Hi, our school dealers keep asking for a coding kit that works with the toddler bricks every classroom already has. Children of six and up write a program on an Arduino Uno, which teachers have lessons for, and the thing they've built comes alive. I want 21 electronic bricks with one job each: three lamps, three knobs, three buttons, three two-digit displays, three small picture displays, two that each drive a wheel, one that swings an arm, and one each for sound, distance and tilt. They must still work with plain bricks between them. Add two wheels, the Uno, and whatever charges and packs it all.

They plug on and under ordinary bricks: studs 9.4 mm across, 4.5 high and 16 apart; a two-by-two brick is 31.8 mm square and 19.2 high. A child should get them apart with 20 N at most. A car with both drives should carry 0.3 kg of bricks up a 1 in 10 ramp and do 0.25 m/s on the flat. I want an hour's use per charge, and distances read from 50 mm to 1 m. A 20 N finger push on a display mustn't reach what's behind it. It's a toy, so EN 71 applies. Apart from the mains adapter, nothing goes over 5 V, and no child gets at a battery. Packed, it has to stay within 420 x 210 x 70 mm and 1.5 kg for the dealers' shelves and parcels.

We'll make 1,000 kits a year. Dealers want to sell it under 600 euros, so it can't cost us more than about 250 to make. We're a small plastics moulder with a soldering bench. Our toolmaker cuts plain two-part moulds without side slides, and we have three people for assembly, so I don't want them driving screws all day. Dealers don't repair anything; they swap the bad brick.

The designer's answer:

## Getting a motor inside a brick

The bricks fix the footprint at 31.8 mm square and the height at a multiple of 19.2. One brick high is too low. The underside with its studs, a circuit board and a top plate leave 6.2 mm, and the smallest sensible gearmotor is 10 high. So every cube is two bricks high, 38.4. That gives 25.4 mm above the main board and, with 2.5 mm walls, a room 26.8 mm square.

The cubes could pass signals through contacts in the studs, but the first plain brick would break the line. Each cube therefore gets its own radio and its own cell. Two AAA cells are 44.5 mm long and don't go in. They would also weigh about 23 g a cube against 3.8 g for a small lithium pouch, which adds 0.4 kg and takes the kit from an estimated 1.2 kg to 1.6. I take a protected 3.7 V, 150 mAh pouch, 20 x 20 x 5, on foam tape.

All cubes share one core board with charger, radio and power latch. It lies on the base between four corner posts. A second board, different for each job, stands 4 mm behind the front and is soldered to the core board through a six-pin header. Only the cell, the motors and the servo have wires, and these are short leads with plugs.

Nobody should have to switch on 21 bricks. A small switch under the core board feels one of the four studs, so a cube wakes when it is plugged fully on and stops when it is pulled off. For a cube on a bare table I add a foot plate that plugs in underneath. It is the same piece as the top plate, which saves a mould, and the cost target asks for that.

## Four walls from one outline

A one-piece sleeve would be the simplest shell, but its collars and display openings would point sideways and need slides. I split the shell into a base, four flat panels and a top plate. Everything on a panel then draws along the mould's opening direction.

The four panels share one outline, with three fingers on the right edge and two on the left, so they mesh like a pinwheel. Small keys on the left fingers run in the neighbour's grooves. Only the rear panel, which goes on last, has none. One plain panel mould makes all 42 sides and the four blank fronts: 46,000 shots a year. Moulding is the only sensible process at that number, and I keep it for the rarer fronts because they share the outline and must fit the same fingers.

The opaque shell pieces are ABS, which is tough and cements well. Pieces that pass light are polycarbonate: tinted sides, frosted fronts and tops for the lamps, an opal front for the tilt cube, clear windows.

Each panel is pushed onto two lugs of the base and is cemented to the base and the top plate. Four screws a cube would mean 84,000 screws a year, and would let a child with a screwdriver reach the cell. Four small hooks hold the top plate while its cement sets.

Underneath, each stud is pinched between two ribs and a central tube 13.3 across. The tube is slit into four leaves so that it springs. The grip is only 0.03 mm. I estimate 15 N to pull four studs out; that needs testing.

## Fingers on the fronts

Each display window is a cap standing on a ledge in its panel, so a push goes into the panel. The digit window is the tight one. Its face is 1.1 mm thick over 21 x 18.8, with a plate stiffness of about 300 N mm. Taken as simply supported, it sinks 0.0128 x 20 x 18.8² / 300 = 0.3 mm under 20 N, and the display is 0.4 behind it.

The knob goes through its collar from inside, and a 17 mm flange behind a 15.6 mm hole keeps it captive. The button cap is held by its shoulder in the same way. Its skirt is still 0.3 off the board when the switch has closed.

For distance, an ultrasonic pair is too wide for the cube. A time-of-flight module rated for 30 to 1200 mm fits, 0.3 behind its window.

## Driving and swinging

The motor axis is 26.8 mm above the cube's underside. A 50 mm wheel would leave the cube on the floor. An 80 mm wheel leaves 13.2 mm under it, or 10.6 under its foot plate. A full brick doesn't fit there, so a car is built on top of its motor cubes.

The car weighs about 0.3 + 2 x 0.037 + 2 x 0.017 = 0.41 kg, or 4.0 N. The ramp takes 0.4 N. A tail brick dragging with a quarter of the weight takes 0.3, and rolling perhaps 0.05. That is 0.75 N, or 0.015 N m at each wheel. An N20 gearmotor of 150:1 is rated at 0.02 on this cell. It turns at 90 rpm unloaded, 0.38 m/s, and about 0.34 on the flat under load. Its driver limits the current to 0.29 A, which gives 0.05 N m at stall.

The wheel's middle is 9 mm from the gearbox plate. Half the car's weight there bends the 3 mm shaft with 18 N mm, about 7 MPa. Two M1.6 screws hold the motor to its panel, and a moulded frame takes side knocks. The motor fills the cube almost to the rear wall, so in these two cubes the cell moves to the right panel. The wheel pushes 6 mm onto the flatted shaft by hand and stops 1.5 mm off the cube. Its silicone tyre is stretched over a rib on the rim.

The arm is a 2 g servo with 180 degrees of swing. A 10 g paper arm with its weight 50 mm out needs 0.005 N m; the servo is rated at 0.015.

## Charging 21 cubes

A bar with 21 plugs would be about 680 mm long and draw 2.1 A, more than a 2 A adapter gives. I make it seven plugs, 32 mm apart, 230 long overall, drawing 0.7 A. Each cube has an upright micro USB socket in a sleeve of its base, so the plug's side loads go into plastic.

The Uno sits on a clear tray with four screws, and a radio shield plugs into its headers. Its own jack also accepts 7 to 12 V, and a classroom supply would fit it. So a fourth knob cap, in black, is glued over the jack with epoxy, its spigot inside. That needs no new mould.

The box is die-cut card, which needs no mould either. Magnets under glued liners would hold it shut, but a child can peel a liner, and two swallowed magnets can pull together through the gut. Instead a card flap, glued inside the lid, tucks 27 mm into the tray.

## Assembly and service

The two boards are soldered together and laid on the base. Panels follow right, front, left, rear, with cell and motor plugs pushed in while a side is open. Then come the top plate and the foot plate. Fifteen screws remain in the whole kit. A failed cube is swapped whole.

## Check

- Brick fit: met, 31.8 square without what stands out in front, and 38.4 high, except that a motor cube with its wheel on the floor has no room for a full brick underneath. That would take a wheel over 2 x (26.8 + 19.2) = 92 mm and, on the ramp, over 0.017 of the motor's 0.02 N m: is a car built on top enough for you?
- Working through plain bricks: met by radio; range to be tested.
- Pull-off within 20 N: estimated 15 N, to be tested. A grip of 0.04 mm would already give 20, so the moulds must be trimmed to suit.
- Ramp with 0.3 kg: met by calculation, 0.015 of 0.02 N m, as long as the tail carries no more than a quarter of the weight. Speed: met, about 0.34 m/s.
- One hour: to be tested. A fully lit display takes 110 mA and the radio about 20, so a new cell gives 150 / 130 = 1.15 h, with little left for ageing: at 80% capacity it is 0.92 h, so the displays must be dimmed below 100 mA. A motor or servo held at its limit empties the cell in half an hour; the processor is to cut a stalled motor, and must do so for the servo.
- Distance: the module covers it; loss through the window is to be tested.
- 20 N on a display: met by calculation at the matrices, 0.0116 x 20 x 21² / 300 = 0.34 of 1.4 mm, with 1 mm left. At the digits only 0.1 mm is left, and the panel itself gives a little too, so their window must stand 3 mm proud like the matrix one, not 2, and they are to be tested.
- 5 V limit: met with the supplies in the kit and the Uno's own jack closed; the pull that its cap withstands is to be tested. Closed battery: cemented in; the joints need drop tests. EN 71: to be tested.
- Box: met, 370 x 184 x 62 of 420 x 210 x 70; two rows of cubes on their foot plates take 350 x 91 of the 359 x 179 inside. Mass: estimated 1.2 kg, to be weighed.
- Moulds without slides: met; all pieces draw along one axis, and the tyre stretches off its core.
- Assembly by three people: 15 screws a kit, but the time for 21,000 cubes a year has still to be worked out.
- Cost: not costed; parts and moulds must be priced before tooling. The shared panel outline, the double-use plate, the card box and motors without encoders serve it.

Some weak spots stay open for your answer. Without encoders a car won't hold a straight line; if lessons need that, a shorter motor with an encoder must be found, as only 1.4 mm is free behind this one. A full charge of the kit takes three turns on the bar, with foot plates off. A worn cell costs a cube. There is no stop button; a child pulls the cube off its studs, or the foot plates off a car: should the shield get one? The box has no dividers and its flap holds by friction alone, so packing needs a drop test too.

design.py (build123d, millimetres) builds the pieces and their assembly, and ends with product, the parts list, where each made piece names the folder of its shop programs. Its other words: bodies: what moves as one, the first standing still; joins: how the copies of a body hold; joints: a tree, each at 0 in the pose drawn; holds_by: the pair that keeps a setting, or hand, or load; cables: drawn only; order: each copy with the way it comes from, and how far; show: about six seconds of the product at work; beside: lies by the product; in_place: wound, tied or threaded where it sits; yearly: how many are made in a year; spec: the ratings, loads, sizes and flows of such a product; drives: what moves each axis. Part 1 of 2:

FILE: design.py
"""Kit: 21 radio cubes for toddler bricks, two wheels, a controller, a charging bar, cables and their box."""
import math

from build123d import *


ADD, CUT = Mode.ADD, Mode.SUBTRACT
DRAFT = 1.0
ROOT_R = 0.5  # in the inside corners of mouldings
PLAY = 0.1  # on each face where two mouldings mesh
BOND = 0.05  # gap of a cemented lap
LEAD_IN = 0.3  # chamfer where one piece enters another

# Toddler brick standard (Duplo): 2 x 2 studs, two bricks high
STUD_PITCH, STUD_D, STUD_BORE, STUD_H = 16.0, 9.4, 6.5, 4.5
CUBE_W = 31.8
STUD_GRIP = 0.03  # by which ribs and leaves press into a stud; both moulds are gauged against standard bricks
STUDS = [(i * STUD_PITCH / 2, j * STUD_PITCH / 2) for i in (-1, 1) for j in (-1, 1)]

# Cube: base, four panels and a stud plate; z = 0 is the base's underside
BASE_H, PANEL_H, PLATE_H, WALL = 7.8, 28.0, 2.6, 2.5
ROOM = CUBE_W / 2 - WALL  # from the middle to a panel's inner face
MID_Z, TOP_Z = BASE_H + PANEL_H / 2, BASE_H + PANEL_H
SKIRT, FLOOR_Z, RIB_W, LEAF_T, LEAF_W = 1.1, 6.2, 1.0, 1.1, 3.0  # underside
TUBE_D = STUD_PITCH * math.sqrt(2) - STUD_D + 2 * STUD_GRIP
POST_FROM, POST_T, POST_H = 9.0, 1.4, 3.0  # an angle post in each corner, and a rim between them
LUG_X, LUG_Z, LUG_L = (POST_FROM, 12.0), (9.0, 10.2), 0.9  # two lugs for each panel

# Panel: x across, y up from its middle, z outward from its inner face
FINGER = 6.0
FINGER_Y = [-PANEL_H / 2 + k * FINGER for k in range(5)] + [PANEL_H / 2]  # five bands: three fingers right, two left
KEY_Z, KEY_H = (0.8, 1.7), 0.5
HOOK_W, HOOK_T, HOOK_BARB, LEDGE_H = 5.3, 1.1, 0.3, 1.1
RIM_W, RIM_H, CAP_WALL = 1.0, 0.6, 1.8
FREE_PLAY = 0.3  # between a bought part and what must not bear on it
CRUSH_D = 0.7  # of the ribs that grip a shaft

# Micro USB B standard: the plug's section, its narrow side, its upright flank and how far it enters; the socket's shell and tongue
MICRO_W, MICRO_T, MICRO_NARROW, MICRO_FLANK, MICRO_DEPTH = 6.85, 1.8, 5.4, 1.1, 3.5
USB_W, USB_H, TONGUE_W, TONGUE_Y, MICRO_PITCH = 7.5, 2.5, 5.0, (0.05, 0.65), 0.65

# Boards in a cube
BOARD_T, BOARD_W = 1.6, 26.0
CORE_Z = 8.8
CORE_TOP = CORE_Z + BOARD_T
FACE_Z = -4.0  # front of the function board, behind the front panel
FACE_Y = (-10.5, 13.0)
EAR_Y, EAR_L = (-4.0, 6.0), 0.9
# Right-angle header, 2 mm standard: its spacer ends 3 from the solder row and stands on the core board
LINK_PINS, LINK_PITCH, LINK_PIN, LINK_HOLE, LINK_RISE, LINK_SPACER = 6, 2.0, 0.5, 0.8, 3.0, 1.5
LINK_X = [(k - (LINK_PINS - 1) / 2) * LINK_PITCH for k in range(LINK_PINS)]
LINK_ROW = CORE_TOP + LINK_RISE - MID_Z
LINK_Y = -ROOM - FACE_Z + BOARD_T + LINK_PITCH / 2
JACK_AT, JACK_Z, SLEEVE_T = (-1.6, 0), CORE_Z - 5.0, 1.0  # upright micro USB B socket; JACK_Z is its mouth
JACK_LEGS, JACK_LEG_HOLE = [(-2.8, 1.1), (2.8, 1.1), (0, -1.1)], 0.9
DETECTOR_AT, DETECTOR_W, DETECTOR_H = (9.0, 4.15), 3.4, 3.0  # over the rim of a stud
CELL_W, CELL_T, CELL_Z, TAPE_W, TAPE_T, TAPE_R = 20.0, 5.0, 25.2, 16.0, 0.5, 1.5
CELL_HEAD, CELL_HEAD_T = 3.0, 3.2  # the thin end that holds the protection, beside the plug
CELL_SHIFT = 2.6  # along its wall, away from the antenna or the function board
JST_W, JST_H, PLUG_H = 2.9, 4.3, 5.6  # JST SH, 1 mm pitch, top entry
CELL_PLUG_AT, DRIVE_PLUG_AT = (6.2, -1.0), (-9.6, 4.0)  # on the core board, and on the back of the motor and servo boards

# Fronts and what they hold
COLLAR_D, COLLAR_H = 22.6, 3.5
KNOB_D, KNOB_WAIST, KNOB_TIP, KNOB_H, KNOB_GAP, KNOB_FLUTES = 15.0, 11.6, 10.6, 14.2, 0.6, 12
KNOB_CAP_D, KNOB_CAP_T, KNOB_SPIGOT, KNOB_SEAT = 9.0, 1.4, 5.0, KNOB_H - 0.4
KNOB_Z = WALL + COLLAR_H + KNOB_GAP
FLANGE_W, FLANGE_T, FLANGE_FLOAT = 1.0, 1.0, 0.6  # keeps a knob behind its collar and turns clear of it
KNOB_FOOT = -(KNOB_GAP + CAP_WALL + FLANGE_FLOAT + FLANGE_T)
POT_SHAFT, POT_FLAT, POT_H, POT_L, POT_SWING = 6.0, 4.5, 6.8, 20.0, 300  # 9 mm potentiometer, 6 mm flatted shaft
KNOB_BORE, KNOB_HOLLOW, KNOB_GRIP = FACE_Z + POT_L - KNOB_Z, 3.6, 0.1
POT_PINS, POT_LUGS = [(x, 7.0) for x in (-2.5, 0, 2.5)], [(-4.4, 0), (4.4, 0)]
FIELD_W, FIELD_H, FIELD_RISE = 15.0, 17.0, 3.0
BUTTON_D, BUTTON_PROUD, BUTTON_TRAVEL, BUTTON_FLOAT, STEM_D = 7.2, 1.6, 0.3, 0.4, 4.0
SWITCH_W, SWITCH_H, STEM_TOP = 6.0, 4.0, 5.6
CAP_SKIRT_D, CAP_SKIRT_T, CAP_STOP = 11.0, 1.0, BUTTON_TRAVEL + FREE_PLAY
CAP_UNDER = WALL + FIELD_RISE - CAP_WALL - BUTTON_FLOAT
SWITCH_PINS = [(i * 3.25, j * 2.25) for i in (-1, 1) for j in (1, -1)] + [(0, 3.4), (0, -3.4)]
WINDOWS = {"digit": (23.2, 21.0, 2.0), "matrix": (23.2, 23.2, 3.0), "distance": (17.0, 15.0, 3.5)}  # wide, high, proud
WINDOW_T, WINDOW_R, WINDOW_SEAT = 1.1, 1.5, 1.7
# Standard displays: two 0.4 inch digits, and the 20 mm matrix of type 788; pins from 1 on, anticlockwise
DISPLAY_W, DISPLAY_T, DIGITS_H, DIGITS_Y, DOT_PITCH, DOT_D = 20.2, 7.0, 16.0, 0.8, 2.5, 1.9
DIGIT_H, DIGIT_W, DIGIT_PITCH, STROKE, DIGIT_LEAN = 9.0, 4.6, 10.0, 1.1, 8
HEADER_PITCH, DIGIT_ROWS, MATRIX_ROWS = 2.54, 12.5, 15.24
DIGIT_PINS = [(-j * (k - 2) * HEADER_PITCH, DIGITS_Y + j * DIGIT_ROWS / 2) for j in (-1, 1) for k in range(5)]
MATRIX_PINS = [(i * MATRIX_ROWS / 2, i * (k - 3.5) * HEADER_PITCH) for i in (-1, 1) for k in range(8)]
MIC_D, MIC_RING, MIC_RISE, MIC_HOLDER, MIC_PINS = 4.5, 8.4, 1.2, 6.0, [(-0.9, 0), (0.9, 0)]
RANGER_W, RANGER_H, RANGER_SPACER, RANGER_ROW = 13.3, 10.5, 6.0, -5.3
RANGER_PINS = [(RANGER_ROW, (1.5 - k) * HEADER_PITCH) for k in range(4)]
LAMP_W, LAMP_H = 5.0, 1.6

# N20 gearmotor: 3 mm shaft with a flat, two M1.6 holes 9 apart
MOTOR_W, MOTOR_H, GEARBOX_L, MOTOR_L, MOTOR_Y, MOTOR_HOLES = 12.0, 10.0, 9.0, 24.0, 5.0, 9.0
SHAFT_D, SHAFT_FLAT, SHAFT_L, BUSH_D = 3.0, 2.5, 10.0, 4.0
MOTOR_SCREWS, SCREW_SEAT = [(i * MOTOR_HOLES / 2, MOTOR_Y) for i in (-1, 1)], WALL / 2
MOTOR_TAG_X = 4.4
# 2 g servo without lugs, its output at the panel's middle
SERVO_W, SERVO_L, SERVO_DEPTH, SPLINE_D, SERVO_SWING = 8.2, 16.0, 12.0, 3.9, 180
DRUM_H, DRUM_RECESS, HORN_SPAN, HORN_HUB, HORN_T = 6.0, 2.2, 19.4, 6.8, 2.4
DRUM_FLOOR = WALL + DRUM_H - DRUM_RECESS
HORN_Z = DRUM_FLOOR + 0.3
SPLINE_TOP, SPLINE_TAP = HORN_Z + 1.4, 4.8

# Wheel 80 x 10
WHEEL_D, WHEEL_W, RIM_D, RIM_T, BEAD_W, BEAD_H = 80.0, 10.0, 75.0, 2.2, 2.4, 1.0
SPOKES, SPOKE_W, SPOKE_T, SLOT_W, HUB_D, WEB_D, TREADS, TYRE_EDGE = 6, 5.6, 3.0, 2.2, 7.6, 17.0, 60, 0.8
HUB_GRIP, TYRE_GRIP = 0.04, 0.5  # into the shaft, and into the rim
STAND_OFF = 1.5  # between a wheel and its cube
HUB_FLOOR = WHEEL_W / 2 - (SHAFT_L - WALL - STAND_OFF)

# Charging bar; z = 0 is the seam of its shells
BAR_L, BAR_W, BAR_LOW, BAR_HIGH, BAR_WALL, BAR_R, LIP_H = 230.0, 34.0, 7.0, 9.0, 2.0, 3.0, 1.2
OUTLETS = [((k - 3) * 2 * STUD_PITCH, 0) for k in range(7)]
OUTLET_LEGS, OUTLET_PROUD = [(-3.3, 0), (3.3, 0)], JACK_Z + MICRO_DEPTH
BAR_SCREWS = [(x, y) for x in (-106, 0, 106) for y in (-9, 9)]
BAR_BOARD_L, BAR_BOARD_W, PCB_T, BAR_SEAT = 225.0, 26.0, 1.6, 1.5
USB_L, USB_X = 5.6, 112.2  # micro USB B inlet
USB_LEGS, USB_LEG_HOLE = [(-1.4, j * 3.3) for j in (-1, 1)], 1.1
PILOT_D, BOSS_D, CLEAR_D, WELL_D = 1.8, 4.8, 2.8, 5.0  # for 2.2 mm tapping screws

# Arduino Uno R3 standard: outline, holes and header rows from its lower left corner
UNO_L, UNO_W, UNO_Z, UNO_HEADER_H, SPACER_H = 68.6, 53.3, 5.5, 8.5, 2.5
UNO_HOLES = [(14.0, 2.5), (15.2, 50.8), (66.0, 7.6), (66.0, 35.6)]
UNO_ROWS = [(18.8, 50.8, 10), (45.72, 50.8, 8), (27.94, 2.54, 8), (50.8, 2.54, 6)]  # first pin and count
SHIELD_ROWS = [(33.02, 2.54, 6), (50.8, 2.54, 6), (28.96, 50.8, 6), (45.72, 50.8, 8)]
SHIELD_X, SHIELD_Z = 27.0, UNO_Z + PCB_T + UNO_HEADER_H + SPACER_H
TRAY_L, TRAY_W, TRAY_H, TRAY_WALL, TRAY_MID = 79.0, 60.0, 6.0, 1.8, (32.5, UNO_W / 2)

# Box, standing on the side where it opens: x along it, y from the lid back, z up
BOX_L, BOX_H, BOX_DEPTH, CARD, FOLD_R, FLAP, TRAY_INSET = 370.0, 184.0, 62.0, 1.5, 1.5, 30.0, 4.0
BOX_TRAY_DEPTH = BOX_DEPTH - 2 * CARD - FOLD_R
STAY_LEG, STAY_T = 12.5, 0.3
FLAP_L, FLAP_LEG = 330.0, 25.0  # it passes between the corner stays
BOX_TRAY_Z = (0, BOX_H - CARD)

ADAPTER_L, ADAPTER_W, ADAPTER_H = 36.0, 26.0, 24.0
PLUGS = {"a": (12.0, 4.5, 12.0, 15.0, 8.0), "b": (8.0, 7.3, 10.0, 12.0, 11.0), "micro": (6.9, 1.8, 5.5, 10.0, 6.0)}  # shell w, h, l; grip w, h
GRIP_L, TAIL_L = 20.0, 8.0

# The kit as it is laid out, front row first
COLUMN_PITCH, ROW_Y = 42, (0, 74, 152)
LAYOUT = [
    ["green light", "blue digit", "blue matrix", "red digit", "red matrix", "green digit", "green matrix"],
    ["warm light", "left motor", "right motor", "servo", "sound", "distance", "tilt"],
    ["blue light", "red knob", "red button", "green knob", "green button", "blue knob", "blue button"],
]
CUBES = {name: (k * COLUMN_PITCH, y) for y, row in zip(ROW_Y, LAYOUT) for k, name in enumerate(row)}
BAR_AT, BOX_AT, UNO_AT, ADAPTER_AT, TIE_AT = (115, 222), (190, 272), (311, -28), (268, 221), (360, 207)
WHEEL_AT, WHEEL_APART, WHEEL_LEAN, WHEEL_TURNS = (337, 142), 58, 8.6, (41, 30)
PLUG_LIES = {"b": (302, 189, 192), "a": (306, 208, 180), "micro": (378, 233, -5)}  # x, y and heading of the grip's face


def block(x, y, z, mode=ADD):
    """A box between pairs of coordinates."""
    with Locations((min(x), min(y), min(z))):
        Box(max(x) - min(x), max(y) - min(y), max(z) - min(z), align=Align.MIN, mode=mode)


def about(size, middle=0.0):
    return middle - size / 2, middle + size / 2


def pad(w, h, r, z0, z1, draft=0.0, at=(0, 0), mode=ADD):
    """A rounded rectangle, w by h at z0, drawn to z1 and narrowing by the draft."""
    with BuildSketch(Plane((*at, z0), (1, 0, 0), (0, 0, z1 - z0))) as outline:
        RectangleRounded(w, h, r)
    extrude(outline.sketch, abs(z1 - z0), taper=draft, mode=mode)


def pegs(d, z0, z1, places=((0, 0),), draft=0.0, mode=ADD):
    """Round pegs or holes, d across at z0 and narrowing toward z1 by the draft."""
    radii = [d / 2, d / 2 - abs(z1 - z0) * math.tan(math.radians(draft))][:: 1 if z1 > z0 else -1]
    with Locations(*[(x, y, (z0 + z1) / 2) for x, y in places]):
        if draft:
            Cone(*radii, abs(z1 - z0), mode=mode)
        else:
            Cylinder(d / 2, abs(z1 - z0), mode=mode)


def prism(plane, points, amount, mode=ADD):
    """A polygon on a plane, drawn along its normal."""
    with BuildSketch(plane) as outline:
        Polygon(*points, align=None)
    extrude(outline.sketch, amount, dir=plane.z_dir, mode=mode)


def turned(points, mode=ADD):
    """A profile of (radius, z) about the z axis."""
    with BuildSketch(Plane.XZ) as profile:
        Polygon(*points, align=None)
    revolve(profile.sketch, Axis.Z, mode=mode)


def flatted(d, flat, z0, z1, draft=0.0, mode=ADD):
    """A shaft or bore with one flat, which faces -y, narrowing toward z1 by the draft."""
    with BuildSketch(Plane.XY.offset(z0)) as section:
        Circle(d / 2)
        with Locations((0, -flat)):
            Rectangle(d, d, mode=CUT)
    extrude(section.sketch, z1 - z0, taper=draft, mode=mode)


def crush_ribs(d, flat, z0, z1, grip):
    """Three straight ribs in a flatted bore, which stand into the shaft by the grip and taper toward the mouth at z0."""
    reach, full = (d + CRUSH_D) / 2 - grip, z0 + math.copysign(1, z1 - z0)
    places = [*[(reach * math.cos(math.radians(a)), reach * math.sin(math.radians(a))) for a in (30, 150)], (0, d - flat - reach)]
    pegs(CRUSH_D, full, z1, places)
    pegs(CRUSH_D, full, z0, places, 14)


def micro_b(z0, z1, grow=0.0, mode=ADD):
    """The section of a micro USB B plug, its wide side toward +y, grown on every side."""
    right = [(MICRO_NARROW / 2 + grow / 2, -MICRO_T / 2 - grow), (MICRO_W / 2 + grow, MICRO_T / 2 - MICRO_FLANK - grow / 2), (MICRO_W / 2 + grow, MICRO_T / 2 + grow)]
    prism(Plane.XY.offset(z0), right + [(-x, y) for x, y in right[::-1]], z1 - z0, mode)


def recess(x, y, depth):
    """A pocket in a panel's inner face, with a lead-in on its long sides."""
    (x0, x1), (y0, y1) = sorted(x), sorted(y)
    plane, (a, b), length = (Plane.YZ.offset(x0), (y0, y1), x1 - x0) if x1 - x0 > y1 - y0 else (Plane.XZ.offset(-y1), (x0, x1), y1 - y0)
    flare = LEAD_IN * 2 / 3
    prism(plane, [(a - flare, 0), (b + flare, 0), (b, LEAD_IN), (b, depth), (a, depth), (a, LEAD_IN)], length, CUT)


def rim_at(part, z):
    """The outer edges of the flat faces at one height."""
    return [e for f in part.faces().filter_by(Plane.XY) if abs(f.center().Z - z) < 1e-4 for e in f.outer_wire().edges()]


def roots_at(part, z):
    """The edges round what stands on the flat faces at one height."""
    return [e for f in part.faces().filter_by(Plane.XY) if abs(f.center().Z - z) < 1e-4 for w in f.inner_wires() for e in w.edges()]


def lean(height, draft=DRAFT):
    return height * math.tan(math.radians(draft))


# ---------------------------------------------------------------- shell of a cube

def make_stud_plate():
    """Top of a cube, cemented on its panels; a second one plugs in under the base, where its stud works the detector."""
    notch = about(HOOK_W + 2 * PLAY)
    with BuildPart() as plate:
        pad(CUBE_W, CUBE_W, 0.3, 0, PLATE_H)
        pegs(STUD_D + 0.04, PLATE_H, PLATE_H + STUD_H, STUDS, 0.5)
        fillet(rim_at(plate, PLATE_H + STUD_H), 0.4)
        fillet(roots_at(plate, PLATE_H), 0.2)
        pegs(STUD_BORE, PLATE_H + STUD_H, PLATE_H - 0.4, STUDS, DRAFT, CUT)
        fillet(rim_at(plate, PLATE_H - 0.4), ROOT_R)
        with PolarLocations(0, 4):
            block(notch, (ROOM - HOOK_BARB - PLAY, ROOM + HOOK_T + PLAY), (0, PLATE_H), CUT)
            block(notch, (ROOM, CUBE_W), (LEDGE_H, PLATE_H), CUT)
    return plate.part


def tube_leaves():
    """The brick standard's tube, slit into four leaves that each spring against a stud."""
    bore = TUBE_D / 2 - LEAF_T
    with BuildPart() as leaves:
        turned([(bore + 0.05, 0), (TUBE_D / 2 - 0.3, 0), (TUBE_D / 2 - 0.02, 0.4), (TUBE_D / 2 + 0.03, FLOOR_Z), (bore - 0.05, FLOOR_Z)])
        with BuildSketch(Plane.XY.offset(FLOOR_Z).reverse()):
            with PolarLocations(TUBE_D / 2, 4, 45):
                Rectangle(TUBE_D / 2, LEAF_W)
        extrude(amount=FLOOR_Z, taper=DRAFT, mode=Mode.INTERSECT)
    return leaves.part


def make_base():
    """Four studs pull out with about 15 N."""
    inner, rim, touch = CUBE_W / 2 - SKIRT, ROOM - BOND, STUD_PITCH / 2 + STUD_D / 2 - STUD_GRIP
    pocket, lip = (USB_W + 2 * PLAY, USB_H + 2 * PLAY), JACK_Z - PLAY
    with BuildPart() as base:
        pad(CUBE_W, CUBE_W, 0.3, 0, BASE_H, 0.5)
        pad(2 * inner + 0.1, 2 * inner + 0.1, 0.5, 0, FLOOR_Z, 0.5, mode=CUT)
        add(tube_leaves())
        fillet(roots_at(base, FLOOR_Z), 0.3)
        # Two ribs at each wall pinch the studs against the leaves
        with BuildSketch(Plane.XY.offset(FLOOR_Z).reverse()):
            with PolarLocations(touch - 0.03, 4):
                with GridLocations(1, STUD_PITCH, 1, 2):
                    Rectangle(inner - touch + 0.4, RIB_W + 0.15, align=(Align.MIN, Align.CENTER))
        extrude(amount=FLOOR_Z - 0.4, taper=0.55)
        # The core board lies on the rim, between the posts; the panels are cemented against both
        pad(2 * rim, 2 * rim, 0.5, BASE_H, BASE_H + POST_H)
        pad(2 * (rim - POST_T), 2 * (rim - POST_T), 1.0, BASE_H, BASE_H + POST_H, mode=CUT)
        with PolarLocations(0, 2, 0, 180):
            block(about(2 * POST_FROM), about(CUBE_W), (CORE_Z, BASE_H + POST_H), CUT)
        chamfer(rim_at(base, BASE_H + POST_H), LEAD_IN)
        # Lugs lock the panels down; each has a window under it
        with PolarLocations(0, 4):
            for side in (-1, 1):
                block([side * x for x in LUG_X], (rim, ROOM + LUG_L), LUG_Z)
                block([side * x for x in LUG_X], (rim, ROOM + LUG_L + PLAY), (FLOOR_Z, BASE_H), CUT)
        # A sleeve takes side loads off the charging socket, and its lip the pull of the plug
        pad(pocket[0] + 2 * SLEEVE_T + 0.2, pocket[1] + 2 * SLEEVE_T + 0.2, 1.3, FLOOR_Z, lip - SLEEVE_T, DRAFT, at=JACK_AT)
        pad(pocket[0] + 0.08, pocket[1] + 0.08, 0.3, BASE_H, lip, 0.55, at=JACK_AT, mode=CUT)
        pad(MICRO_W + FREE_PLAY, MICRO_T + FREE_PLAY, 0.3, lip, lip - SLEEVE_T, at=JACK_AT, mode=CUT)
        pad(MICRO_W + FREE_PLAY + 1.2, MICRO_T + FREE_PLAY + 1.2, 0.9, lip - SLEEVE_T, lip - SLEEVE_T + 0.6, 45, at=JACK_AT, mode=CUT)
        pad(DETECTOR_W + 0.6, DETECTOR_W + 0.6, 0.5, FLOOR_Z, BASE_H, at=DETECTOR_AT, mode=CUT)
    return base.part


def panel_blank(keys=True):
    """What all panels share: fingers that mesh like a pinwheel, pockets for the base's lugs and a hook for the top plate.
    Each panel is pushed home square to its face, over the keys of the one before."""
    edge, top = ROOM - PLAY, PANEL_H / 2
    with BuildPart() as panel:
        block((-edge, edge), (-top, top), (0, WALL))
        for k, (y0, y1) in enumerate(zip(FINGER_Y, FINGER_Y[1:])):
            side = -1 if k % 2 else 1
            block((0, side * CUBE_W / 2), (y0 + PLAY * (k > 0), y1 - PLAY * (k < 4)), (0, WALL))
        chamfer([e for e in rim_at(panel, 0) if abs(e.center().X) > ROOM and abs(e.center().Y) < top - PLAY and e.length < FINGER / 2], LEAD_IN)
        # Keys on the left fingers show in the grooves of the neighbour's right fingers
        for y, way in ((FINGER_Y[4], 1), (FINGER_Y[1], -1)):
            if keys:
                block((-CUBE_W / 2, -edge), (y - way * 2 * PLAY, y + way * KEY_H), KEY_Z)
            block((ROOM + KEY_Z[0] - PLAY, ROOM + KEY_Z[1] + PLAY), (y, y + way * (KEY_H + PLAY)), (0, WALL), CUT)
        for side in (-1, 1):
            recess((side * (LUG_X[0] - PLAY), side * (LUG_X[1] + PLAY)), (LUG_Z[0] - PLAY - MID_Z, LUG_Z[1] + PLAY - MID_Z), LUG_L + PLAY)
        # The hook holds the top plate down while its cement sets; the panel's top edge bows in to let it pass
        head, barb, tip = HOOK_T + PLAY + HOOK_BARB, top + LEDGE_H + BOND, top + PLATE_H - PLAY
        hook = [(top, 0), (tip, 0), (tip, HOOK_T - BOND), (barb + 0.15, head), (barb, head), (barb, HOOK_T), (top, HOOK_T)]
        prism(Plane.YZ.offset(-HOOK_W / 2), hook, HOOK_W)
    return panel.part


def make_plain_panel():
    """Sides and blank fronts, which let light through. A pocket takes an ear of the function board"""
    with BuildPart() as panel:
        add(panel_blank())
        for side in (-1, 1):
            recess(about(BOARD_T + 2 * PLAY, side * (ROOM + FACE_Z - BOARD_T / 2)), (EAR_Y[0] - 0.15, EAR_Y[1] + 0.15), EAR_L + 2 * PLAY)
    return panel.part


def make_rear_panel():
    """It goes on last, and so has no keys. Its ledge holds the core board down"""
    under, reach = CORE_TOP + PLAY - MID_Z, -1.2
    with BuildPart() as panel:
        add(panel_blank(keys=False))
        ledge = [(under, 0), (under, reach + LEAD_IN), (under + LEAD_IN, reach), (under + 1.4, reach), (under + 1.4, 0)]
        prism(Plane.YZ.offset(-BOARD_W / 4), ledge, BOARD_W / 2)
    return panel.part


def make_knob_panel():
    face = WALL + COLLAR_H
    with BuildPart() as panel:
        add(panel_blank())
        pegs(COLLAR_D + 1.6, WALL, WALL + RIM_H)
        pegs(COLLAR_D, WALL, face, draft=2)
        fillet(rim_at(panel, face), 0.7)
        pegs(COLLAR_D - 2 * CAP_WALL, 0, face - CAP_WALL, draft=2, mode=CUT)
        fillet(rim_at(panel, face - CAP_WALL), ROOT_R)
        pegs(KNOB_D + 2 * FREE_PLAY, 0, face, mode=CUT)
        pegs(KNOB_D + 2 * FREE_PLAY + 2 * LEAD_IN, face - CAP_WALL, face - CAP_WALL + LEAD_IN, draft=45, mode=CUT)
    return panel.part


def make_button_panel():
    face = WALL + FIELD_RISE
    with BuildPart() as panel:
        add(panel_blank())
        pad(FIELD_W + 2 * RIM_W, FIELD_H + 2 * RIM_W, 2.0, WALL, WALL + RIM_H)
        pad(FIELD_W + 0.2, FIELD_H + 0.2, 1.2, WALL, face, 2)
        fillet(rim_at(panel, face), 0.5)
        pad(FIELD_W - 2 * CAP_WALL + 0.6, FIELD_H - 2 * CAP_WALL + 0.6, 1.0, 0, face - CAP_WALL, DRAFT, mode=CUT)
        fillet(rim_at(panel, face - CAP_WALL), ROOT_R)
        pegs(BUTTON_D + 0.7, 0, face, mode=CUT)
    return panel.part


def window_panel(kind):
    """The window is cemented into a rebate, whose floor takes a push on it."""
    w, h, _ = WINDOWS[kind]
    with BuildPart() as panel:
        add(panel_blank())
        pad(w + 2 * RIM_W + 0.2, h + 2 * RIM_W + 0.2, WINDOW_R + RIM_W, WALL, WALL + RIM_H, 10)
        pad(w + 2 * PLAY, h + 2 * PLAY, WINDOW_R + PLAY, WINDOW_SEAT, WALL + RIM_H, mode=CUT)
        pad(w - 2 * WINDOW_T, h - 2 * WINDOW_T, WINDOW_R - WINDOW_T, 0, WINDOW_SEAT, mode=CUT)
        pad(w - 2 * (WINDOW_T - LEAD_IN), h - 2 * (WINDOW_T - LEAD_IN), WINDOW_R - WINDOW_T + LEAD_IN, 0, LEAD_IN, 45, mode=CUT)
    return panel.part


def window(kind):
    """A cap that stands in its panel's rebate, clear of the display or sensor behind it."""
    w, h, proud = WINDOWS[kind]
    face = WALL + proud
    with BuildPart() as cap:
        pad(w, h, WINDOW_R, WINDOW_SEAT + LEAD_IN, face, DRAFT)
        fillet(rim_at(cap, face), 0.4)
        pad(w, h, WINDOW_R, WINDOW_SEAT + LEAD_IN, WINDOW_SEAT, 30)
        pad(w - 2 * WINDOW_T, h - 2 * WINDOW_T, WINDOW_R - WINDOW_T, WINDOW_SEAT, face - WINDOW_T, DRAFT, mode=CUT)
    return cap.part


def make_digit_panel():
    return window_panel("digit")


def make_matrix_panel():
    return window_panel("matrix")


def make_distance_panel():
    return window_panel("distance")


def make_digit_window():
    return window("digit")


def make_matrix_window():
    return window("matrix")


def make_distance_window():
    return window("distance")


def make_motor_panel():
    axis = (0, MOTOR_Y)
    with BuildPart() as panel:
        add(panel_blank())
        # A frame round the gearbox takes side knocks off the screws
        pad(MOTOR_W + 2.8, MOTOR_H + 2.8, 1.2, 0, -3, at=axis)
        pad(MOTOR_W + 0.2, MOTOR_H + 0.2, 0.2, 0, -3, at=axis, mode=CUT)
        chamfer(panel.faces().sort_by(Axis.Z)[0].inner_wires()[0].edges(), 0.3)
        pegs(BUSH_D + 2 * PLAY, 0, WALL, [axis], mode=CUT)
        pegs(1.8, 0, WALL, MOTOR_SCREWS, mode=CUT)
        pegs(3.4, SCREW_SEAT, WALL, MOTOR_SCREWS, mode=CUT)
    return panel.part


def make_servo_panel():
    face, under = WALL + DRUM_H, DRUM_FLOOR - CAP_WALL
    with BuildPart() as panel:
        add(panel_blank())
        pegs(COLLAR_D + 0.6, WALL, face, draft=DRAFT)
        fillet(rim_at(panel, face), 0.4)
        pegs(HORN_SPAN + 1, face, DRUM_FLOOR, draft=2, mode=CUT)
        pegs(COLLAR_D - 2 * CAP_WALL + 0.4, 0, under, draft=DRAFT, mode=CUT)
        fillet(rim_at(panel, under), ROOT_R)
        pegs(SPLINE_D + 1, 0, face, mode=CUT)
        # Two ribs take the servo's torque
        for side in (-1, 1):
            pad(1.3, 14, 0.3, under, -3.4, 0.5, at=(side * ((SERVO_W + 1.3) / 2 + PLAY), 2.6))
    return panel.part


def make_sound_panel():
    with BuildPart() as panel:
        add(panel_blank())
        pegs(MIC_RING, WALL, WALL + MIC_RISE, draft=10)
        fillet(rim_at(panel, WALL + MIC_RISE), 0.4)
        pegs(MIC_D + 0.4, 0, WALL + MIC_RISE, draft=DRAFT, mode=CUT)
        pegs(MIC_HOLDER + 2 * FREE_PLAY, 0, WALL / 2, draft=10, mode=CUT)
    return panel.part


# ---------------------------------------------------------------- knobs, caps, horn and wheels

def make_knob():
    """It passes through the collar from inside, and its flange keeps it captive."""
    skirt, waist, flange = 2.6, 6.0, [(KNOB_D / 2 + FLANGE_W, KNOB_FOOT), (KNOB_D / 2 + FLANGE_W, KNOB_FOOT + FLANGE_T), (KNOB_D / 2, KNOB_FOOT + FLANGE_T)]
    with BuildPart() as knob:
        turned([(0, KNOB_FOOT), *flange, (KNOB_D / 2 - 0.1, skirt), (KNOB_WAIST / 2, waist), (KNOB_TIP / 2, KNOB_H), (0, KNOB_H)])
        slant = math.degrees(math.atan2(KNOB_WAIST - KNOB_TIP, 2 * (KNOB_H - waist)))
        with PolarLocations(0, KNOB_FLUTES, 180 / KNOB_FLUTES):
            with Locations(Location((KNOB_WAIST / 2 + 0.55, 0, waist + 0.3), (0, -slant, 0))):
                Cylinder(0.85, KNOB_H, align=(Align.CENTER, Align.CENTER, Align.MIN), mode=CUT)
        # Pointer
        for z, width, reach in ((skirt - 0.6, 1.4, KNOB_D / 2 - 0.15), (KNOB_H - 0.6, 0.9, KNOB_TIP / 2 + 0.2)):
            with BuildSketch(Plane.XY.offset(z)):
                Rectangle(width, reach, align=(Align.CENTER, Align.MIN))
        loft()
        turned([(0, KNOB_FOOT), (6.2, KNOB_FOOT), (6.0, 2.0), (4.4, KNOB_HOLLOW), (4.3, 0), (0, 0)], CUT)
        # Crush ribs grip the shaft; the wall behind its flat is cored out
        flatted(POT_SHAFT + 0.24, POT_FLAT + 0.24, 0, KNOB_BORE, 0.5, CUT)
        crush_ribs(POT_SHAFT, POT_FLAT, 0.5, KNOB_BORE, KNOB_GRIP)
        pad(3, 2, 0.5, 0, KNOB_BORE, DRAFT, at=(0, -3.6), mode=CUT)
        pegs(POT_SHAFT + 0.8, 0, 0.4, draft=45, mode=CUT)
        pegs(KNOB_CAP_D + 2 * PLAY, KNOB_SEAT, KNOB_H, mode=CUT)
        pegs(KNOB_SPIGOT, KNOB_BORE + 1.6, KNOB_SEAT, mode=CUT)
    return knob.part


def make_knob_cap():
    with BuildPart() as cap:
        pegs(KNOB_CAP_D, 0, KNOB_CAP_T)
        fillet(rim_at(cap, KNOB_CAP_T), 0.4)
        pegs(KNOB_SPIGOT - 2 * PLAY, 0, -2.4)
        chamfer(rim_at(cap, -2.4), 0.3)
        pegs(KNOB_SPIGOT - 2.2, -2.4, 0, mode=CUT)
        block(about(0.8), (0.4, KNOB_CAP_D), (KNOB_CAP_T - 0.3, KNOB_CAP_T), CUT)  # pointer line
    return cap.part


def make_button_cap():
    """Its shoulder keeps it captive and floats, so that the panel never presses the switch; its skirt stays off the board until the switch has closed, and lands only under a crushing load."""
    top, ceiling, foot = WALL + FIELD_RISE + BUTTON_PROUD, CAP_UNDER - 1.1, FACE_Z + CAP_STOP
    with BuildPart() as cap:
        pegs(BUTTON_D, CAP_UNDER, top, draft=DRAFT)
        fillet(rim_at(cap, top), 1.0)
        turned([(1.4, top), (1.8, top - 0.25), (2.2, top)], CUT)  # ring on its face
        pegs(CAP_SKIRT_D + 0.2, foot, CAP_UNDER, draft=DRAFT)
        pegs(CAP_SKIRT_D + 0.2 - 2 * CAP_SKIRT_T, foot, ceiling, draft=DRAFT, mode=CUT)
        pegs(STEM_D + 2 * PLAY, ceiling, STEM_TOP, draft=0.5, mode=CUT)
        pegs(STEM_D + 0.7, ceiling, ceiling + LEAD_IN, draft=45, mode=CUT)
    return cap.part


def spline(z0, z1, grow=0.0, mode=ADD):
    """The servo's 20-tooth output spline."""
    teeth = [((SPLINE_D + grow) / 2 - 0.2 * (k % 2), math.radians(9 * k)) for k in range(40)]
    prism(Plane.XY.offset(z0), [(r * math.cos(a), r * math.sin(a)) for r, a in teeth], z1 - z0, mode)


def make_servo_horn():
    with BuildPart() as horn:
        with BuildSketch():
            for side in (-1, 1):
                Polygon((0, -1.6), (side * HORN_SPAN / 2, -5.6), (side * HORN_SPAN / 2, 5.6), (0, 1.6), align=None)
            Circle(HORN_HUB / 2)
            Circle(HORN_SPAN / 2, mode=Mode.INTERSECT)
            with Locations((-6.4, 0), (6.4, 0)):
                Circle(1.2, mode=CUT)
        extrude(amount=HORN_T)
        spline(0, SPLINE_TOP - HORN_Z, PLAY, CUT)
        pegs(1.8, 0, HORN_T, mode=CUT)
    return horn.part


def make_wheel():
    """z = 0 is its middle plane."""
    half, out, inner = WHEEL_W / 2, RIM_D / 2, RIM_D / 2 - RIM_T
    slip = lean(half, 0.6)
    with BuildPart() as wheel:
        with BuildSketch():
            Circle(WEB_D / 2)
            with PolarLocations(inner / 2 + 0.3, SPOKES):
                Rectangle(inner + 0.6, SPOKE_W)
            with PolarLocations((inner + WEB_D / 2) / 2, 2):
                SlotOverall(inner - WEB_D / 2 - 4, SLOT_W, mode=CUT)
        extrude(amount=SPOKE_T / 2, both=True)
        upper = [(inner, 0), (inner + slip, half), (out - slip, half), (out, BEAD_W / 2), (out + BEAD_H - 0.05, BEAD_W / 2), (out + BEAD_H, 0)]
        turned(upper + [(r, -z) for r, z in upper[-2:0:-1]])
        for way in (-1, 1):
            pegs(HUB_D, 0, way * half, draft=DRAFT)
        # Pushed on the gearmotor's 3 mm shaft down to the bore's floor, which keeps it off the cube: crush ribs hold it and the flat carries the torque
        flatted(SHAFT_D + 2 * PLAY + 0.05, SHAFT_FLAT + 2 * PLAY + 0.05, half, HUB_FLOOR, 0.5, CUT)
        pegs(SHAFT_D + 0.9, half, half - 0.4, draft=45, mode=CUT)
        crush_ribs(SHAFT_D, SHAFT_FLAT, half - 0.5, HUB_FLOOR, HUB_GRIP)
        pegs(SHAFT_D + 2 * PLAY, -half, HUB_FLOOR - CAP_WALL, draft=DRAFT, mode=CUT)
    return wheel.part


def make_tyre():
    """Smaller than its rim, so that it grips with about three times the motor's stall torque."""
    half, out, seat = WHEEL_W / 2, WHEEL_D / 2, RIM_D / 2 - TYRE_GRIP
    upper = [(seat + BEAD_H, BEAD_W / 2), (seat, BEAD_W / 2), (seat - lean(half, 0.6), half), (out - TYRE_EDGE, half), (out, half - TYRE_EDGE)]
    with BuildPart() as tyre:
        turned(upper + [(r, -z) for r, z in upper[::-1]])
        with PolarLocations(out, TREADS, 180 / TREADS):
            Box(0.8, 1.2, WHEEL_W, mode=CUT)
    return tyre.part


# ---------------------------------------------------------------- boards

def make_core_board():
    """Its corners are notched for the base's posts."""
    arm = 2 * (POST_FROM - 0.15)
    with BuildPart() as board:
        with PolarLocations(0, 2, 0, 180):
            block(about(BOARD_W), about(arm), (0, BOARD_T))
        fillet(board.edges().filter_by(Axis.Z), 1.0)
        pegs(LINK_HOLE, 0, BOARD_T, [(x, LINK_Y) for x in LINK_X], mode=CUT)
        pegs(JACK_LEG_HOLE, 0, BOARD_T, [(JACK_AT[0] + x, JACK_AT[1] + y) for x, y in JACK_LEGS], mode=CUT)
    return board.part


def face_outline(notch=None):
    """Corners of a function board with its two ears; notch is the width and floor of the room for a drive."""
    side, ear = BOARD_W / 2, ROOM + EAR_L
    right = [(side, FACE_Y[0]), (side, EAR_Y[0]), (ear, EAR_Y[0]), (ear, EAR_Y[1]), (side, EAR_Y[1]), (side, FACE_Y[1])]
    if notch:
        right += [(notch[0] / 2, FACE_Y[1]), (notch[0] / 2, notch[1])]
    return right + [(-x, y) for x, y in right[::-1]]


def face_board(holes=(), notch=None):
    with BuildPart() as board:
        prism(Plane.XY, face_outline(notch), BOARD_T)
        fillet(board.edges().filter_by(Axis.Z), 0.5)
        for d, places in [(LINK_HOLE, [(x, LINK_ROW) for x in LINK_X]), *holes]:
            pegs(d, 0, BOARD_T, places, mode=CUT)
    return board.part


def make_light_board():
    return face_board()


def make_tilt_board():
    return face_board()


def make_knob_board():
    return face_board([(1.0, POT_PINS), (2.1, POT_LUGS)])


def make_button_board():
    return face_board([(0.8, SWITCH_PINS)])


def make_digit_board():
    return face_board([(0.8, DIGIT_PINS)])


def make_matrix_board():
    return face_board([(0.8, MATRIX_PINS)])


def make_sound_board():
    return face_board([(0.8, MIC_PINS)])


def make_distance_board():
    return face_board([(1.0, RANGER_PINS)])


def make_motor_board():
    return face_board(notch=(MOTOR_W + 1, MOTOR_Y - MOTOR_H / 2 - 0.5))


def make_servo_board():
    return face_board(notch=(SERVO_W + 1, -SERVO_W / 2 - 0.3))


def make_bar_board():
    with BuildPart() as board:
        pad(BAR_BOARD_L, BAR_BOARD_W, 1.0, 0, PCB_T)
        pegs(CLEAR_D, 0, PCB_T, BAR_SCREWS, mode=CUT)
        pegs(USB_LEG_HOLE, 0, PCB_T, [(x + u, y + v) for x, y in OUTLETS for u, v in OUTLET_LEGS], mode=CUT)
        pegs(USB_LEG_HOLE, 0, PCB_T, [(USB_X + x, y) for x, y in USB_LEGS], mode=CUT)
    return board.part


def row(x, y, count):
    return [(x + k * HEADER_PITCH, y) for k in range(count)]


def make_shield_board():
    with BuildPart() as board:
        pad(UNO_L - SHIELD_X, UNO_W, 1.5, 0, PCB_T, at=((UNO_L + SHIELD_X) / 2, UNO_W / 2))
        pegs(1.0, 0, PCB_T, [pin for pins in SHIELD_ROWS for pin in row(*pins)], mode=CUT)
    return board.part


def make_cell_tape():
    with BuildPart() as tape:
        pad(TAPE_W, TAPE_W, TAPE_R, 0, TAPE_T)
    return tape.part


# ---------------------------------------------------------------- bar, tray and box

def make_bar_top():
    ceiling = BAR_HIGH - BAR_WALL
    with BuildPart() as shell:
        pad(BAR_L, BAR_W, BAR_R, 0, BAR_HIGH, DRAFT)
        fillet(rim_at(shell, BAR_HIGH), 1.2)
        pad(BAR_L - 2 * BAR_WALL, BAR_W - 2 * BAR_WALL, BAR_R - BAR_WALL, 0, ceiling, DRAFT, mode=CUT)
        pad(BAR_L - BAR_WALL, BAR_W - BAR_WALL, BAR_R - BAR_WALL / 2, 0, LIP_H + 0.1, mode=CUT)
        pegs(BOSS_D, ceiling, 0, BAR_SCREWS, DRAFT)
        fillet(rim_at(shell, ceiling) + roots_at(shell, ceiling), ROOT_R)
        pegs(PILOT_D + 0.05, 0, ceiling + 0.3, BAR_SCREWS, 0.6, CUT)
        for at in OUTLETS:
            pad(MICRO_W + 2 * FREE_PLAY, MICRO_T + 2 * FREE_PLAY, 0.5, ceiling, BAR_HIGH, at=at, mode=CUT)
            pad(MICRO_W + 2 * FREE_PLAY + 1, MICRO_T + 2 * FREE_PLAY + 1, 1.0, ceiling, ceiling + 0.5, 45, at=at, mode=CUT)
        block((USB_X, BAR_L), about(USB_W + 0.6), (0, USB_H + 0.3), CUT)
    return shell.part


def make_bar_bottom():
    floor = BAR_WALL - BAR_LOW
    with BuildPart() as shell:
        pad(BAR_L, BAR_W, BAR_R, 0, -BAR_LOW, DRAFT)
        fillet(rim_at(shell, -BAR_LOW), 1.2)
        pad(BAR_L - BAR_WALL - 2 * PLAY, BAR_W - BAR_WALL - 2 * PLAY, BAR_R - BAR_WALL / 2, 0, LIP_H)
        pad(BAR_L - 2 * BAR_WALL, BAR_W - 2 * BAR_WALL, BAR_R - BAR_WALL, LIP_H, floor, DRAFT, mode=CUT)
        pegs(WELL_D + 2.8, floor, -PCB_T, BAR_SCREWS, DRAFT)
        fillet(rim_at(shell, floor) + roots_at(shell, floor), ROOT_R)
        pegs(WELL_D, -BAR_LOW, -PCB_T - BAR_SEAT, BAR_SCREWS, DRAFT, CUT)
        pegs(CLEAR_D, -BAR_LOW, 0, BAR_SCREWS, mode=CUT)
        # Ribs carry the board between the plugs
        for (x, _), (next_x, _) in zip(OUTLETS, OUTLETS[1:]):
            pad(1.3, BAR_W - BAR_WALL - 1, 0.3, floor, -PCB_T, 0.5, at=((x + next_x) / 2, 0))
        block((USB_X, BAR_L), about(USB_W + 0.6), (0, LIP_H), CUT)
    return shell.part


def make_tray():
    with BuildPart() as tray:
        pad(TRAY_L, TRAY_W, 3.5, TRAY_H, 0, DRAFT, at=TRAY_MID)
        fillet(rim_at(tray, 0), 1.0)
        pad(TRAY_L - 2 * TRAY_WALL, TRAY_W - 2 * TRAY_WALL, 3.5 - TRAY_WALL, TRAY_H, TRAY_WALL, DRAFT, at=TRAY_MID, mode=CUT)
        pegs(BOSS_D + 0.4, TRAY_WALL, UNO_Z, UNO_HOLES, DRAFT)
        fillet(rim_at(tray, TRAY_WALL) + roots_at(tray, TRAY_WALL), ROOT_R)
        pegs(PILOT_D + 0.1, 0, UNO_Z, UNO_HOLES, mode=CUT)
    return tray.part


def folded(plane, corners, width):
    """Card along a line of corners on its middle plane, with round folds."""
    with BuildSketch(plane) as section:
        with BuildLine():
            FilletPolyline(*corners, radius=FOLD_R + CARD / 2)
        trace(line_width=CARD)
    extrude(section.sketch, width / 2, both=True)


def make_box_cover():
    """Back, spine and lid in one strip."""
    mid = CARD / 2
    with BuildPart() as cover:
        folded(Plane.YZ, [(BOX_DEPTH - mid, 0), (BOX_DEPTH - mid, BOX_H - mid), (mid, BOX_H - mid), (mid, 0)], BOX_L)
    return cover.part


def make_box_tray():
    mid, fold, (low, high) = CARD / 2, CARD + FOLD_R, BOX_TRAY_Z
    long = BOX_L - 2 * TRAY_INSET
    floor, mouth = BOX_DEPTH - CARD - mid, BOX_DEPTH - CARD - BOX_TRAY_DEPTH
    with BuildPart() as tray:
        folded(Plane.YZ, [(mouth, low + mid), (floor, low + mid), (floor, high - mid), (mouth, high - mid)], long - 2 * fold)
        folded(Plane.XY.offset((low + high) / 2), [(mid - long / 2, mouth), (mid - long / 2, floor), (long / 2 - mid, floor), (long / 2 - mid, mouth)], high - low - 2 * fold)
    return tray.part


def make_box_flap():
    """One leg is glued inside the lid; the other tucks into the tray, along its wall."""
    mid = CARD / 2
    with BuildPart() as flap:
        folded(Plane.YZ, [(CARD + mid, FLAP_LEG), (CARD + mid, CARD + mid), (FLAP, CARD + mid)], FLAP_L)
    return flap.part


# ---------------------------------------------------------------- bought parts; those on a board stand on z = 0

TAIL = -BOARD_T - 0.8  # clipped leads


def make_cell():
    with BuildPart() as cell:
        pad(CELL_W, CELL_W, 1.0, 0, CELL_T)
        chamfer(rim_at(cell, 0) + rim_at(cell, CELL_T), 0.6)
        block(about(CELL_W), (-CELL_W / 2, CELL_HEAD - CELL_W / 2), (CELL_HEAD_T, CELL_T), CUT)
    return cell.part


def make_link_header():
    """Right-angle header on the back of a function board; its other end is soldered into the core board, and both are clipped."""
    bend, foot = -BOARD_T - LINK_PITCH / 2, LINK_ROW - LINK_RISE
    with BuildPart() as header:
        block(about(LINK_PINS * LINK_PITCH), (foot, foot + LINK_SPACER), about(LINK_PITCH, bend))
        for x in LINK_X:
            block(about(LINK_PIN, x), about(LINK_PIN, LINK_ROW), (bend - LINK_PIN / 2, 0.8))
            block(about(LINK_PIN, x), (foot + TAIL, LINK_ROW), about(LINK_PIN, bend))
    return header.part


def make_lead_socket(pins):
    with BuildPart() as socket:
        block(about(JST_W), about(pins + 2), (0, JST_H))
        block(about(JST_W - 1), about(pins + 1), (0.8, JST_H), CUT)
        block((0, JST_W), about(0.6, 0.5), (0.8, JST_H), CUT)  # key
    return socket.part


def make_lead_plug(pins):
    with BuildPart() as plug:
        block(about(JST_W - 1), about(pins + 1), (0.8, JST_H))
        block((0, JST_W / 2), about(0.5, 0.5), (1.2, JST_H))
        block(about(JST_W), about(pins + 2), (JST_H, PLUG_H))
    return plug.part


def make_charging_socket():
    with BuildPart() as jack:
        micro_b(JACK_Z, CORE_Z, (USB_W - MICRO_W) / 2)
        micro_b(JACK_Z, JACK_Z + MICRO_DEPTH + PLAY, 0.025, CUT)
        block(about(TONGUE_W), TONGUE_Y, (JACK_Z + 0.8, CORE_Z))
        pegs(0.6, CORE_Z - 1, CORE_Z + 1.2, JACK_LEGS)
    return jack.part


def make_stud_detector():
    """A stud holds its plunger 1 mm in, of 1.7 mm travel."""
    with BuildPart() as switch:
        block(about(DETECTOR_W), about(DETECTOR_W), (CORE_Z - DETECTOR_H, CORE_Z))
        pegs(1.2, STUD_H, CORE_Z - DETECTOR_H)
    return switch.part


def make_lamp():
    with BuildPart() as lamp:
        block(about(LAMP_W), about(LAMP_W), (0, LAMP_H))
        pegs(LAMP_W - 1, LAMP_H, LAMP_H - 0.3, draft=30, mode=CUT)
    return lamp.part


def make_pot():
    with BuildPart() as pot:
        block(about(9.8), about(12), (0, POT_H - 1.2))
        pegs(POT_SHAFT + 2.6, 0, POT_H)
        pegs(POT_SHAFT + 0.06, 1.5, POT_H, mode=CUT)
        pegs(1.8, TAIL, 0, POT_LUGS)
        for x, y in POT_PINS:
            block(about(0.8, x), about(0.3, y), (TAIL, 1.5))
            block(about(0.8, x), (5.8, y), (1.2, 1.5))
    return pot.part


def make_pot_shaft():
    with BuildPart() as shaft:
        pegs(POT_SHAFT, 1.5, KNOB_Z - FACE_Z - 0.5)
        flatted(POT_SHAFT, POT_FLAT, POT_H, POT_L)
    return shaft.part


def make_switch():
    with BuildPart() as switch:
        block(about(SWITCH_W), about(SWITCH_W), (0, SWITCH_H))
        pegs(STEM_D + 0.1, 1 - BUTTON_TRAVEL, SWITCH_H, mode=CUT)
        for x, y in SWITCH_PINS:
            pegs(0.6, TAIL, 1.2, [(x, y)])
            block(about(0.6, x * 0.92), about(0.6, y * 0.92), (0.6, 1.2))
    return switch.part


def make_switch_stem():
    with BuildPart() as stem:
        pegs(STEM_D, 1, STEM_TOP - FACE_Z)
    return stem.part


def make_digits():
    bars = [(0, k * DIGIT_H / 2, DIGIT_W - STROKE - 0.3, STROKE) for k in (-1, 0, 1)]
    bars += [(i * DIGIT_W / 2, j * DIGIT_H / 4, STROKE, DIGIT_H / 2 - STROKE / 2) for i in (-1, 1) for j in (-1, 1)]
    with BuildPart() as module:
        block(about(DISPLAY_W), about(DIGITS_H, DIGITS_Y), (0, DISPLAY_T))
        block(about(DISPLAY_W - 2), about(DIGITS_H, DIGITS_Y), (0, 0.5), CUT)
        pegs(0.5, TAIL, 0.5, DIGIT_PINS)
        with BuildSketch(Plane.XY.offset(DISPLAY_T)):
            for x, y, w, h in bars:
                with Locations(*[(i * DIGIT_PITCH / 2 + x + lean(y, DIGIT_LEAN), DIGITS_Y + y) for i in (-1, 1)]):
                    SlotOverall(max(w, h), STROKE, rotation=(90 - DIGIT_LEAN) * (h > w))
        extrude(amount=-0.3, mode=CUT)
    return module.part

def make_matrix():
    """It stands on its rim, over the tails of the link header."""
    with BuildPart() as module:
        block(about(DISPLAY_W), about(DISPLAY_W), (0, DISPLAY_T))
        block(about(DISPLAY_W - 1.4), about(DISPLAY_W - 1.4), (0, 1.5), CUT)
        pegs(0.5, TAIL, 1.5, MATRIX_PINS)
        with BuildSketch(Plane.XY.offset(DISPLAY_T)):
            with GridLocations(DOT_PITCH, DOT_PITCH, 8, 8):
                RegularPolygon(DOT_D / 2, 8, rotation=22.5)
        extrude(amount=-0.3, mode=CUT)
    return module.part


def make_microphone():
    """Its holder stands on the board, and ends in the panel's seat."""
    with BuildPart() as mic:
        pegs(MIC_HOLDER, 0, WALL / 2 - PLAY - FACE_Z)
        pegs(MIC_D, 0, WALL + 0.8 - FACE_Z)
        pegs(0.5, TAIL, 0, MIC_PINS)
    return mic.part


def make_range_sensor():
    """Its spacer header sets the chip 0.3 behind the window."""
    top = RANGER_SPACER + PCB_T
    with BuildPart() as sensor:
        block(about(HEADER_PITCH, RANGER_ROW), about(len(RANGER_PINS) * HEADER_PITCH), (0, RANGER_SPACER))
        block(about(RANGER_W), about(RANGER_H), (RANGER_SPACER, top))
        block(about(2.4), about(4.4), (top, top + 1))
        pegs(0.7, TAIL, top + 0.8, RANGER_PINS)
    return sensor.part


def make_gearmotor():
    """z = 0 is the gearbox's front plate."""
    with BuildPart() as motor:
        pegs(MOTOR_W, -MOTOR_L, -GEARBOX_L)
        block(about(MOTOR_W), about(MOTOR_H), (-MOTOR_L, 0), Mode.INTERSECT)
        for z, thick in ((0, 2.4), (-5.2, 0.6), (0.8 - GEARBOX_L, 0.8)):
            block(about(MOTOR_W), about(MOTOR_H), (z - thick, z))
        pegs(1.8, -GEARBOX_L, 0, [(-4.6, -3.6), (4.6, 3.6)])
        pegs(5.6, -GEARBOX_L, 0, [(0, 0)])
        pegs(4.4, -GEARBOX_L, -2.8, [(-3.2, 2.4), (3.2, -2.4)])
        pegs(BUSH_D, 0, 0.7)
        pegs(5, -MOTOR_L - 1.2, -MOTOR_L)
        for side in (-1, 1):
            block(about(0.4, side * MOTOR_TAG_X), about(1.5), (-MOTOR_L - 1.4, -MOTOR_L))
        pegs(SHAFT_D + 0.04, -4, 0.7, mode=CUT)
        pegs(1.6, -2.4, 0, [(x, 0) for x, _ in MOTOR_SCREWS], mode=CUT)
    return motor.part


def make_gearmotor_shaft():
    with BuildPart() as shaft:
        pegs(SHAFT_D, -4, 2)
        flatted(SHAFT_D, SHAFT_FLAT, 2, SHAFT_L)
    return shaft.part


def make_servo():
    tower = DRUM_FLOOR - CAP_WALL
    with BuildPart() as servo:
        pad(SERVO_W, SERVO_L, 0.6, -SERVO_DEPTH, 0, at=(0, (SERVO_L - SERVO_W) / 2))
        pegs(SERVO_W - 0.4, 0, tower)
        pegs(4.4, 0, tower - 1.5, [(0, 4.6)])
        pegs(SPLINE_D + 0.06, 0, tower, mode=CUT)
    return servo.part


def make_servo_output():
    with BuildPart() as output:
        pegs(SPLINE_D, 0, DRUM_FLOOR)
        spline(DRUM_FLOOR, SPLINE_TOP)
        pegs(1.6, SPLINE_TOP - SPLINE_TAP, SPLINE_TOP, mode=CUT)
    return output.part


def make_charging_plug():
    tip = BAR_HIGH + OUTLET_PROUD
    with BuildPart() as plug:
        block(about(MICRO_W + 2), about(MICRO_T + 2.6), (0, BAR_HIGH - BAR_WALL - FREE_PLAY))
        micro_b(0, tip)
        chamfer(rim_at(plug, tip), 0.15)
        block(about(TONGUE_W + PLAY), (TONGUE_Y[0] - PLAY / 2, TONGUE_Y[1] + PLAY / 2), (tip - MICRO_DEPTH, tip), CUT)
        pegs(0.8, -PCB_T - 0.8, 0, OUTLET_LEGS)
    return plug.part


def make_usb_socket():
    with BuildPart() as socket:
        block(about(USB_L), about(USB_W), (0, USB_H))
        block((-1, USB_L), about(USB_W - 0.6), (0.3, USB_H - 0.3), CUT)
        block((-1, 2), about(5), (1.3, 1.9))
        pegs(0.8, -PCB_T, 0, USB_LEGS)
    return socket.part


def make_uno():
    """Board with its chips and a pin header; z = 0 is its top."""
    with BuildPart() as uno:
        step = UNO_L - 2.6
        prism(Plane.XY.offset(-PCB_T), [(0, 0), (step, 0), (step, 2.5), (UNO_L, 5.1), (UNO_L, 37.9), (step, 40.4), (step, 51.8), (step - 1.5, UNO_W), (0, UNO_W)], PCB_T)
        pegs(3.2, -PCB_T, 0, UNO_HOLES, mode=CUT)
        block((29, 64.5), about(9.5, 16.4), (0, 7))
        block(about(5, 20), about(5, 34.5), (0, 1))
        block(about(6.5, 7.5), about(3.5, 17.5), (0, 1.6))
        block(about(7.6, 18), about(5, 45), (0, 2.5))
        pegs(0.7, 0, 8, [(18 + i * HEADER_PITCH, 45 + j * HEADER_PITCH / 2) for i in (-1, 0, 1) for j in (-1, 1)])
    return uno.part


def make_uno_header(count):
    with BuildPart() as header:
        block((-HEADER_PITCH / 2, (count - 0.5) * HEADER_PITCH), about(HEADER_PITCH), (0, UNO_HEADER_H))
        for x, _ in row(0, 0, count):
            block(about(0.64, x), about(0.64), (1.5, UNO_HEADER_H), CUT)
    return header.part


def make_uno_usb():
    with BuildPart() as socket:
        block((-6.2, 10), about(12, 38.1), (0, 11))
        block((-6.2, 2.5), about(8.5, 38.1), (1.8, 9.6), CUT)
        block((-5.5, 2.5), about(5.6, 38.1), (4.2, 7.4))
    return socket.part


def make_uno_jack():
    with BuildPart() as jack:
        block((-1.8, 1.7), about(9, 7.6), (0, 11))
        block((1.7, 11.4), about(9, 7.6), (0, 6.5))
        with Locations(Location((4.8, 7.6, 6.5), (0, 90, 0))):
            Cylinder(4, 13.2)
        with Locations(Location((2.7, 7.6, 6.5), (0, 90, 0))):
            Cylinder(3.1, 9, mode=CUT)
    return jack.part


def make_uno_capacitor():
    with BuildPart() as can:
        pegs(6.3, 0, 5.6)
        fillet(rim_at(can, 5.6), 0.5)
    return can.part


def make_uno_crystal():
    with BuildPart() as can:
        pad(11, 4.6, 2.2, 0, 3.5)
    return can.part


def make_shield_header(count):
    """z = 0 is the shield's underside."""
    with BuildPart() as header:
        block((-HEADER_PITCH / 2, (count - 0.5) * HEADER_PITCH), about(HEADER_PITCH), (-SPACER_H, 0))
        for x, _ in row(0, 0, count):
            block(about(0.64, x), about(0.64), (-SPACER_H - 6, PCB_T + 1.2))
    return header.part


def make_adapter():
    """Its USB A outlet faces +x; the mains pins lie folded in the far side"""
    w, h, depth, _, _ = PLUGS["a"]
    with BuildPart() as adapter:
        pad(ADAPTER_L, ADAPTER_W, 3, 0, ADAPTER_H)
        fillet(rim_at(adapter, 0) + rim_at(adapter, ADAPTER_H), 1.5)
        block((ADAPTER_L / 2 - depth, ADAPTER_L), about(w), about(h, ADAPTER_H / 2), CUT)
        for z in about(12.7, ADAPTER_H / 2):
            block((-14, 4), (ADAPTER_W / 2 - 6.5, ADAPTER_W), about(2, z), CUT)
            block((-13, 4), (ADAPTER_W / 2 - 6.5, ADAPTER_W / 2 - 0.3), about(1.5, z))
    return adapter.part


def make_plug_grip(kind):
    """Moulded grip of a USB plug: its face is x = 0, and the cable leaves toward -x."""
    _, _, _, w, h = PLUGS[kind]
    with BuildPart() as grip:
        block((-GRIP_L, 0), about(w), about(h))
        fillet(grip.edges().filter_by(Axis.X), 2)
        with Locations(Location((-GRIP_L - TAIL_L / 2, 0, 0), (0, 90, 0))):
            Cone(h / 2 - 1.2, h / 2 - 0.4, TAIL_L)
    return grip.part


def make_plug_shell(kind):
    w, h, length, _, _ = PLUGS[kind]
    with BuildPart() as shell:
        block((0, length), about(w), about(h))
        block((2, length), about(w - 1), about(h - 1), CUT)
    return shell.part


def make_cable_tie():
    with BuildPart() as tie:
        with BuildSketch(Plane.YZ):
            with Locations((0, 4.9)):
                RectangleRounded(10.2, 9.8, 2.8)
                RectangleRounded(9, 8.6, 2.2, mode=CUT)
        extrude(amount=2, both=True)
    return tie.part


def make_corner_stay():
    """Gummed tape inside a corner of the box's tray."""
    corner = [(0, 0), (STAY_LEG, 0), (STAY_LEG, STAY_T), (STAY_T, STAY_T), (STAY_T, STAY_LEG), (0, STAY_LEG)]
    with BuildPart() as stay:
        prism(Plane.XZ, corner, BOX_TRAY_DEPTH - CARD - FOLD_R)
    return stay.part
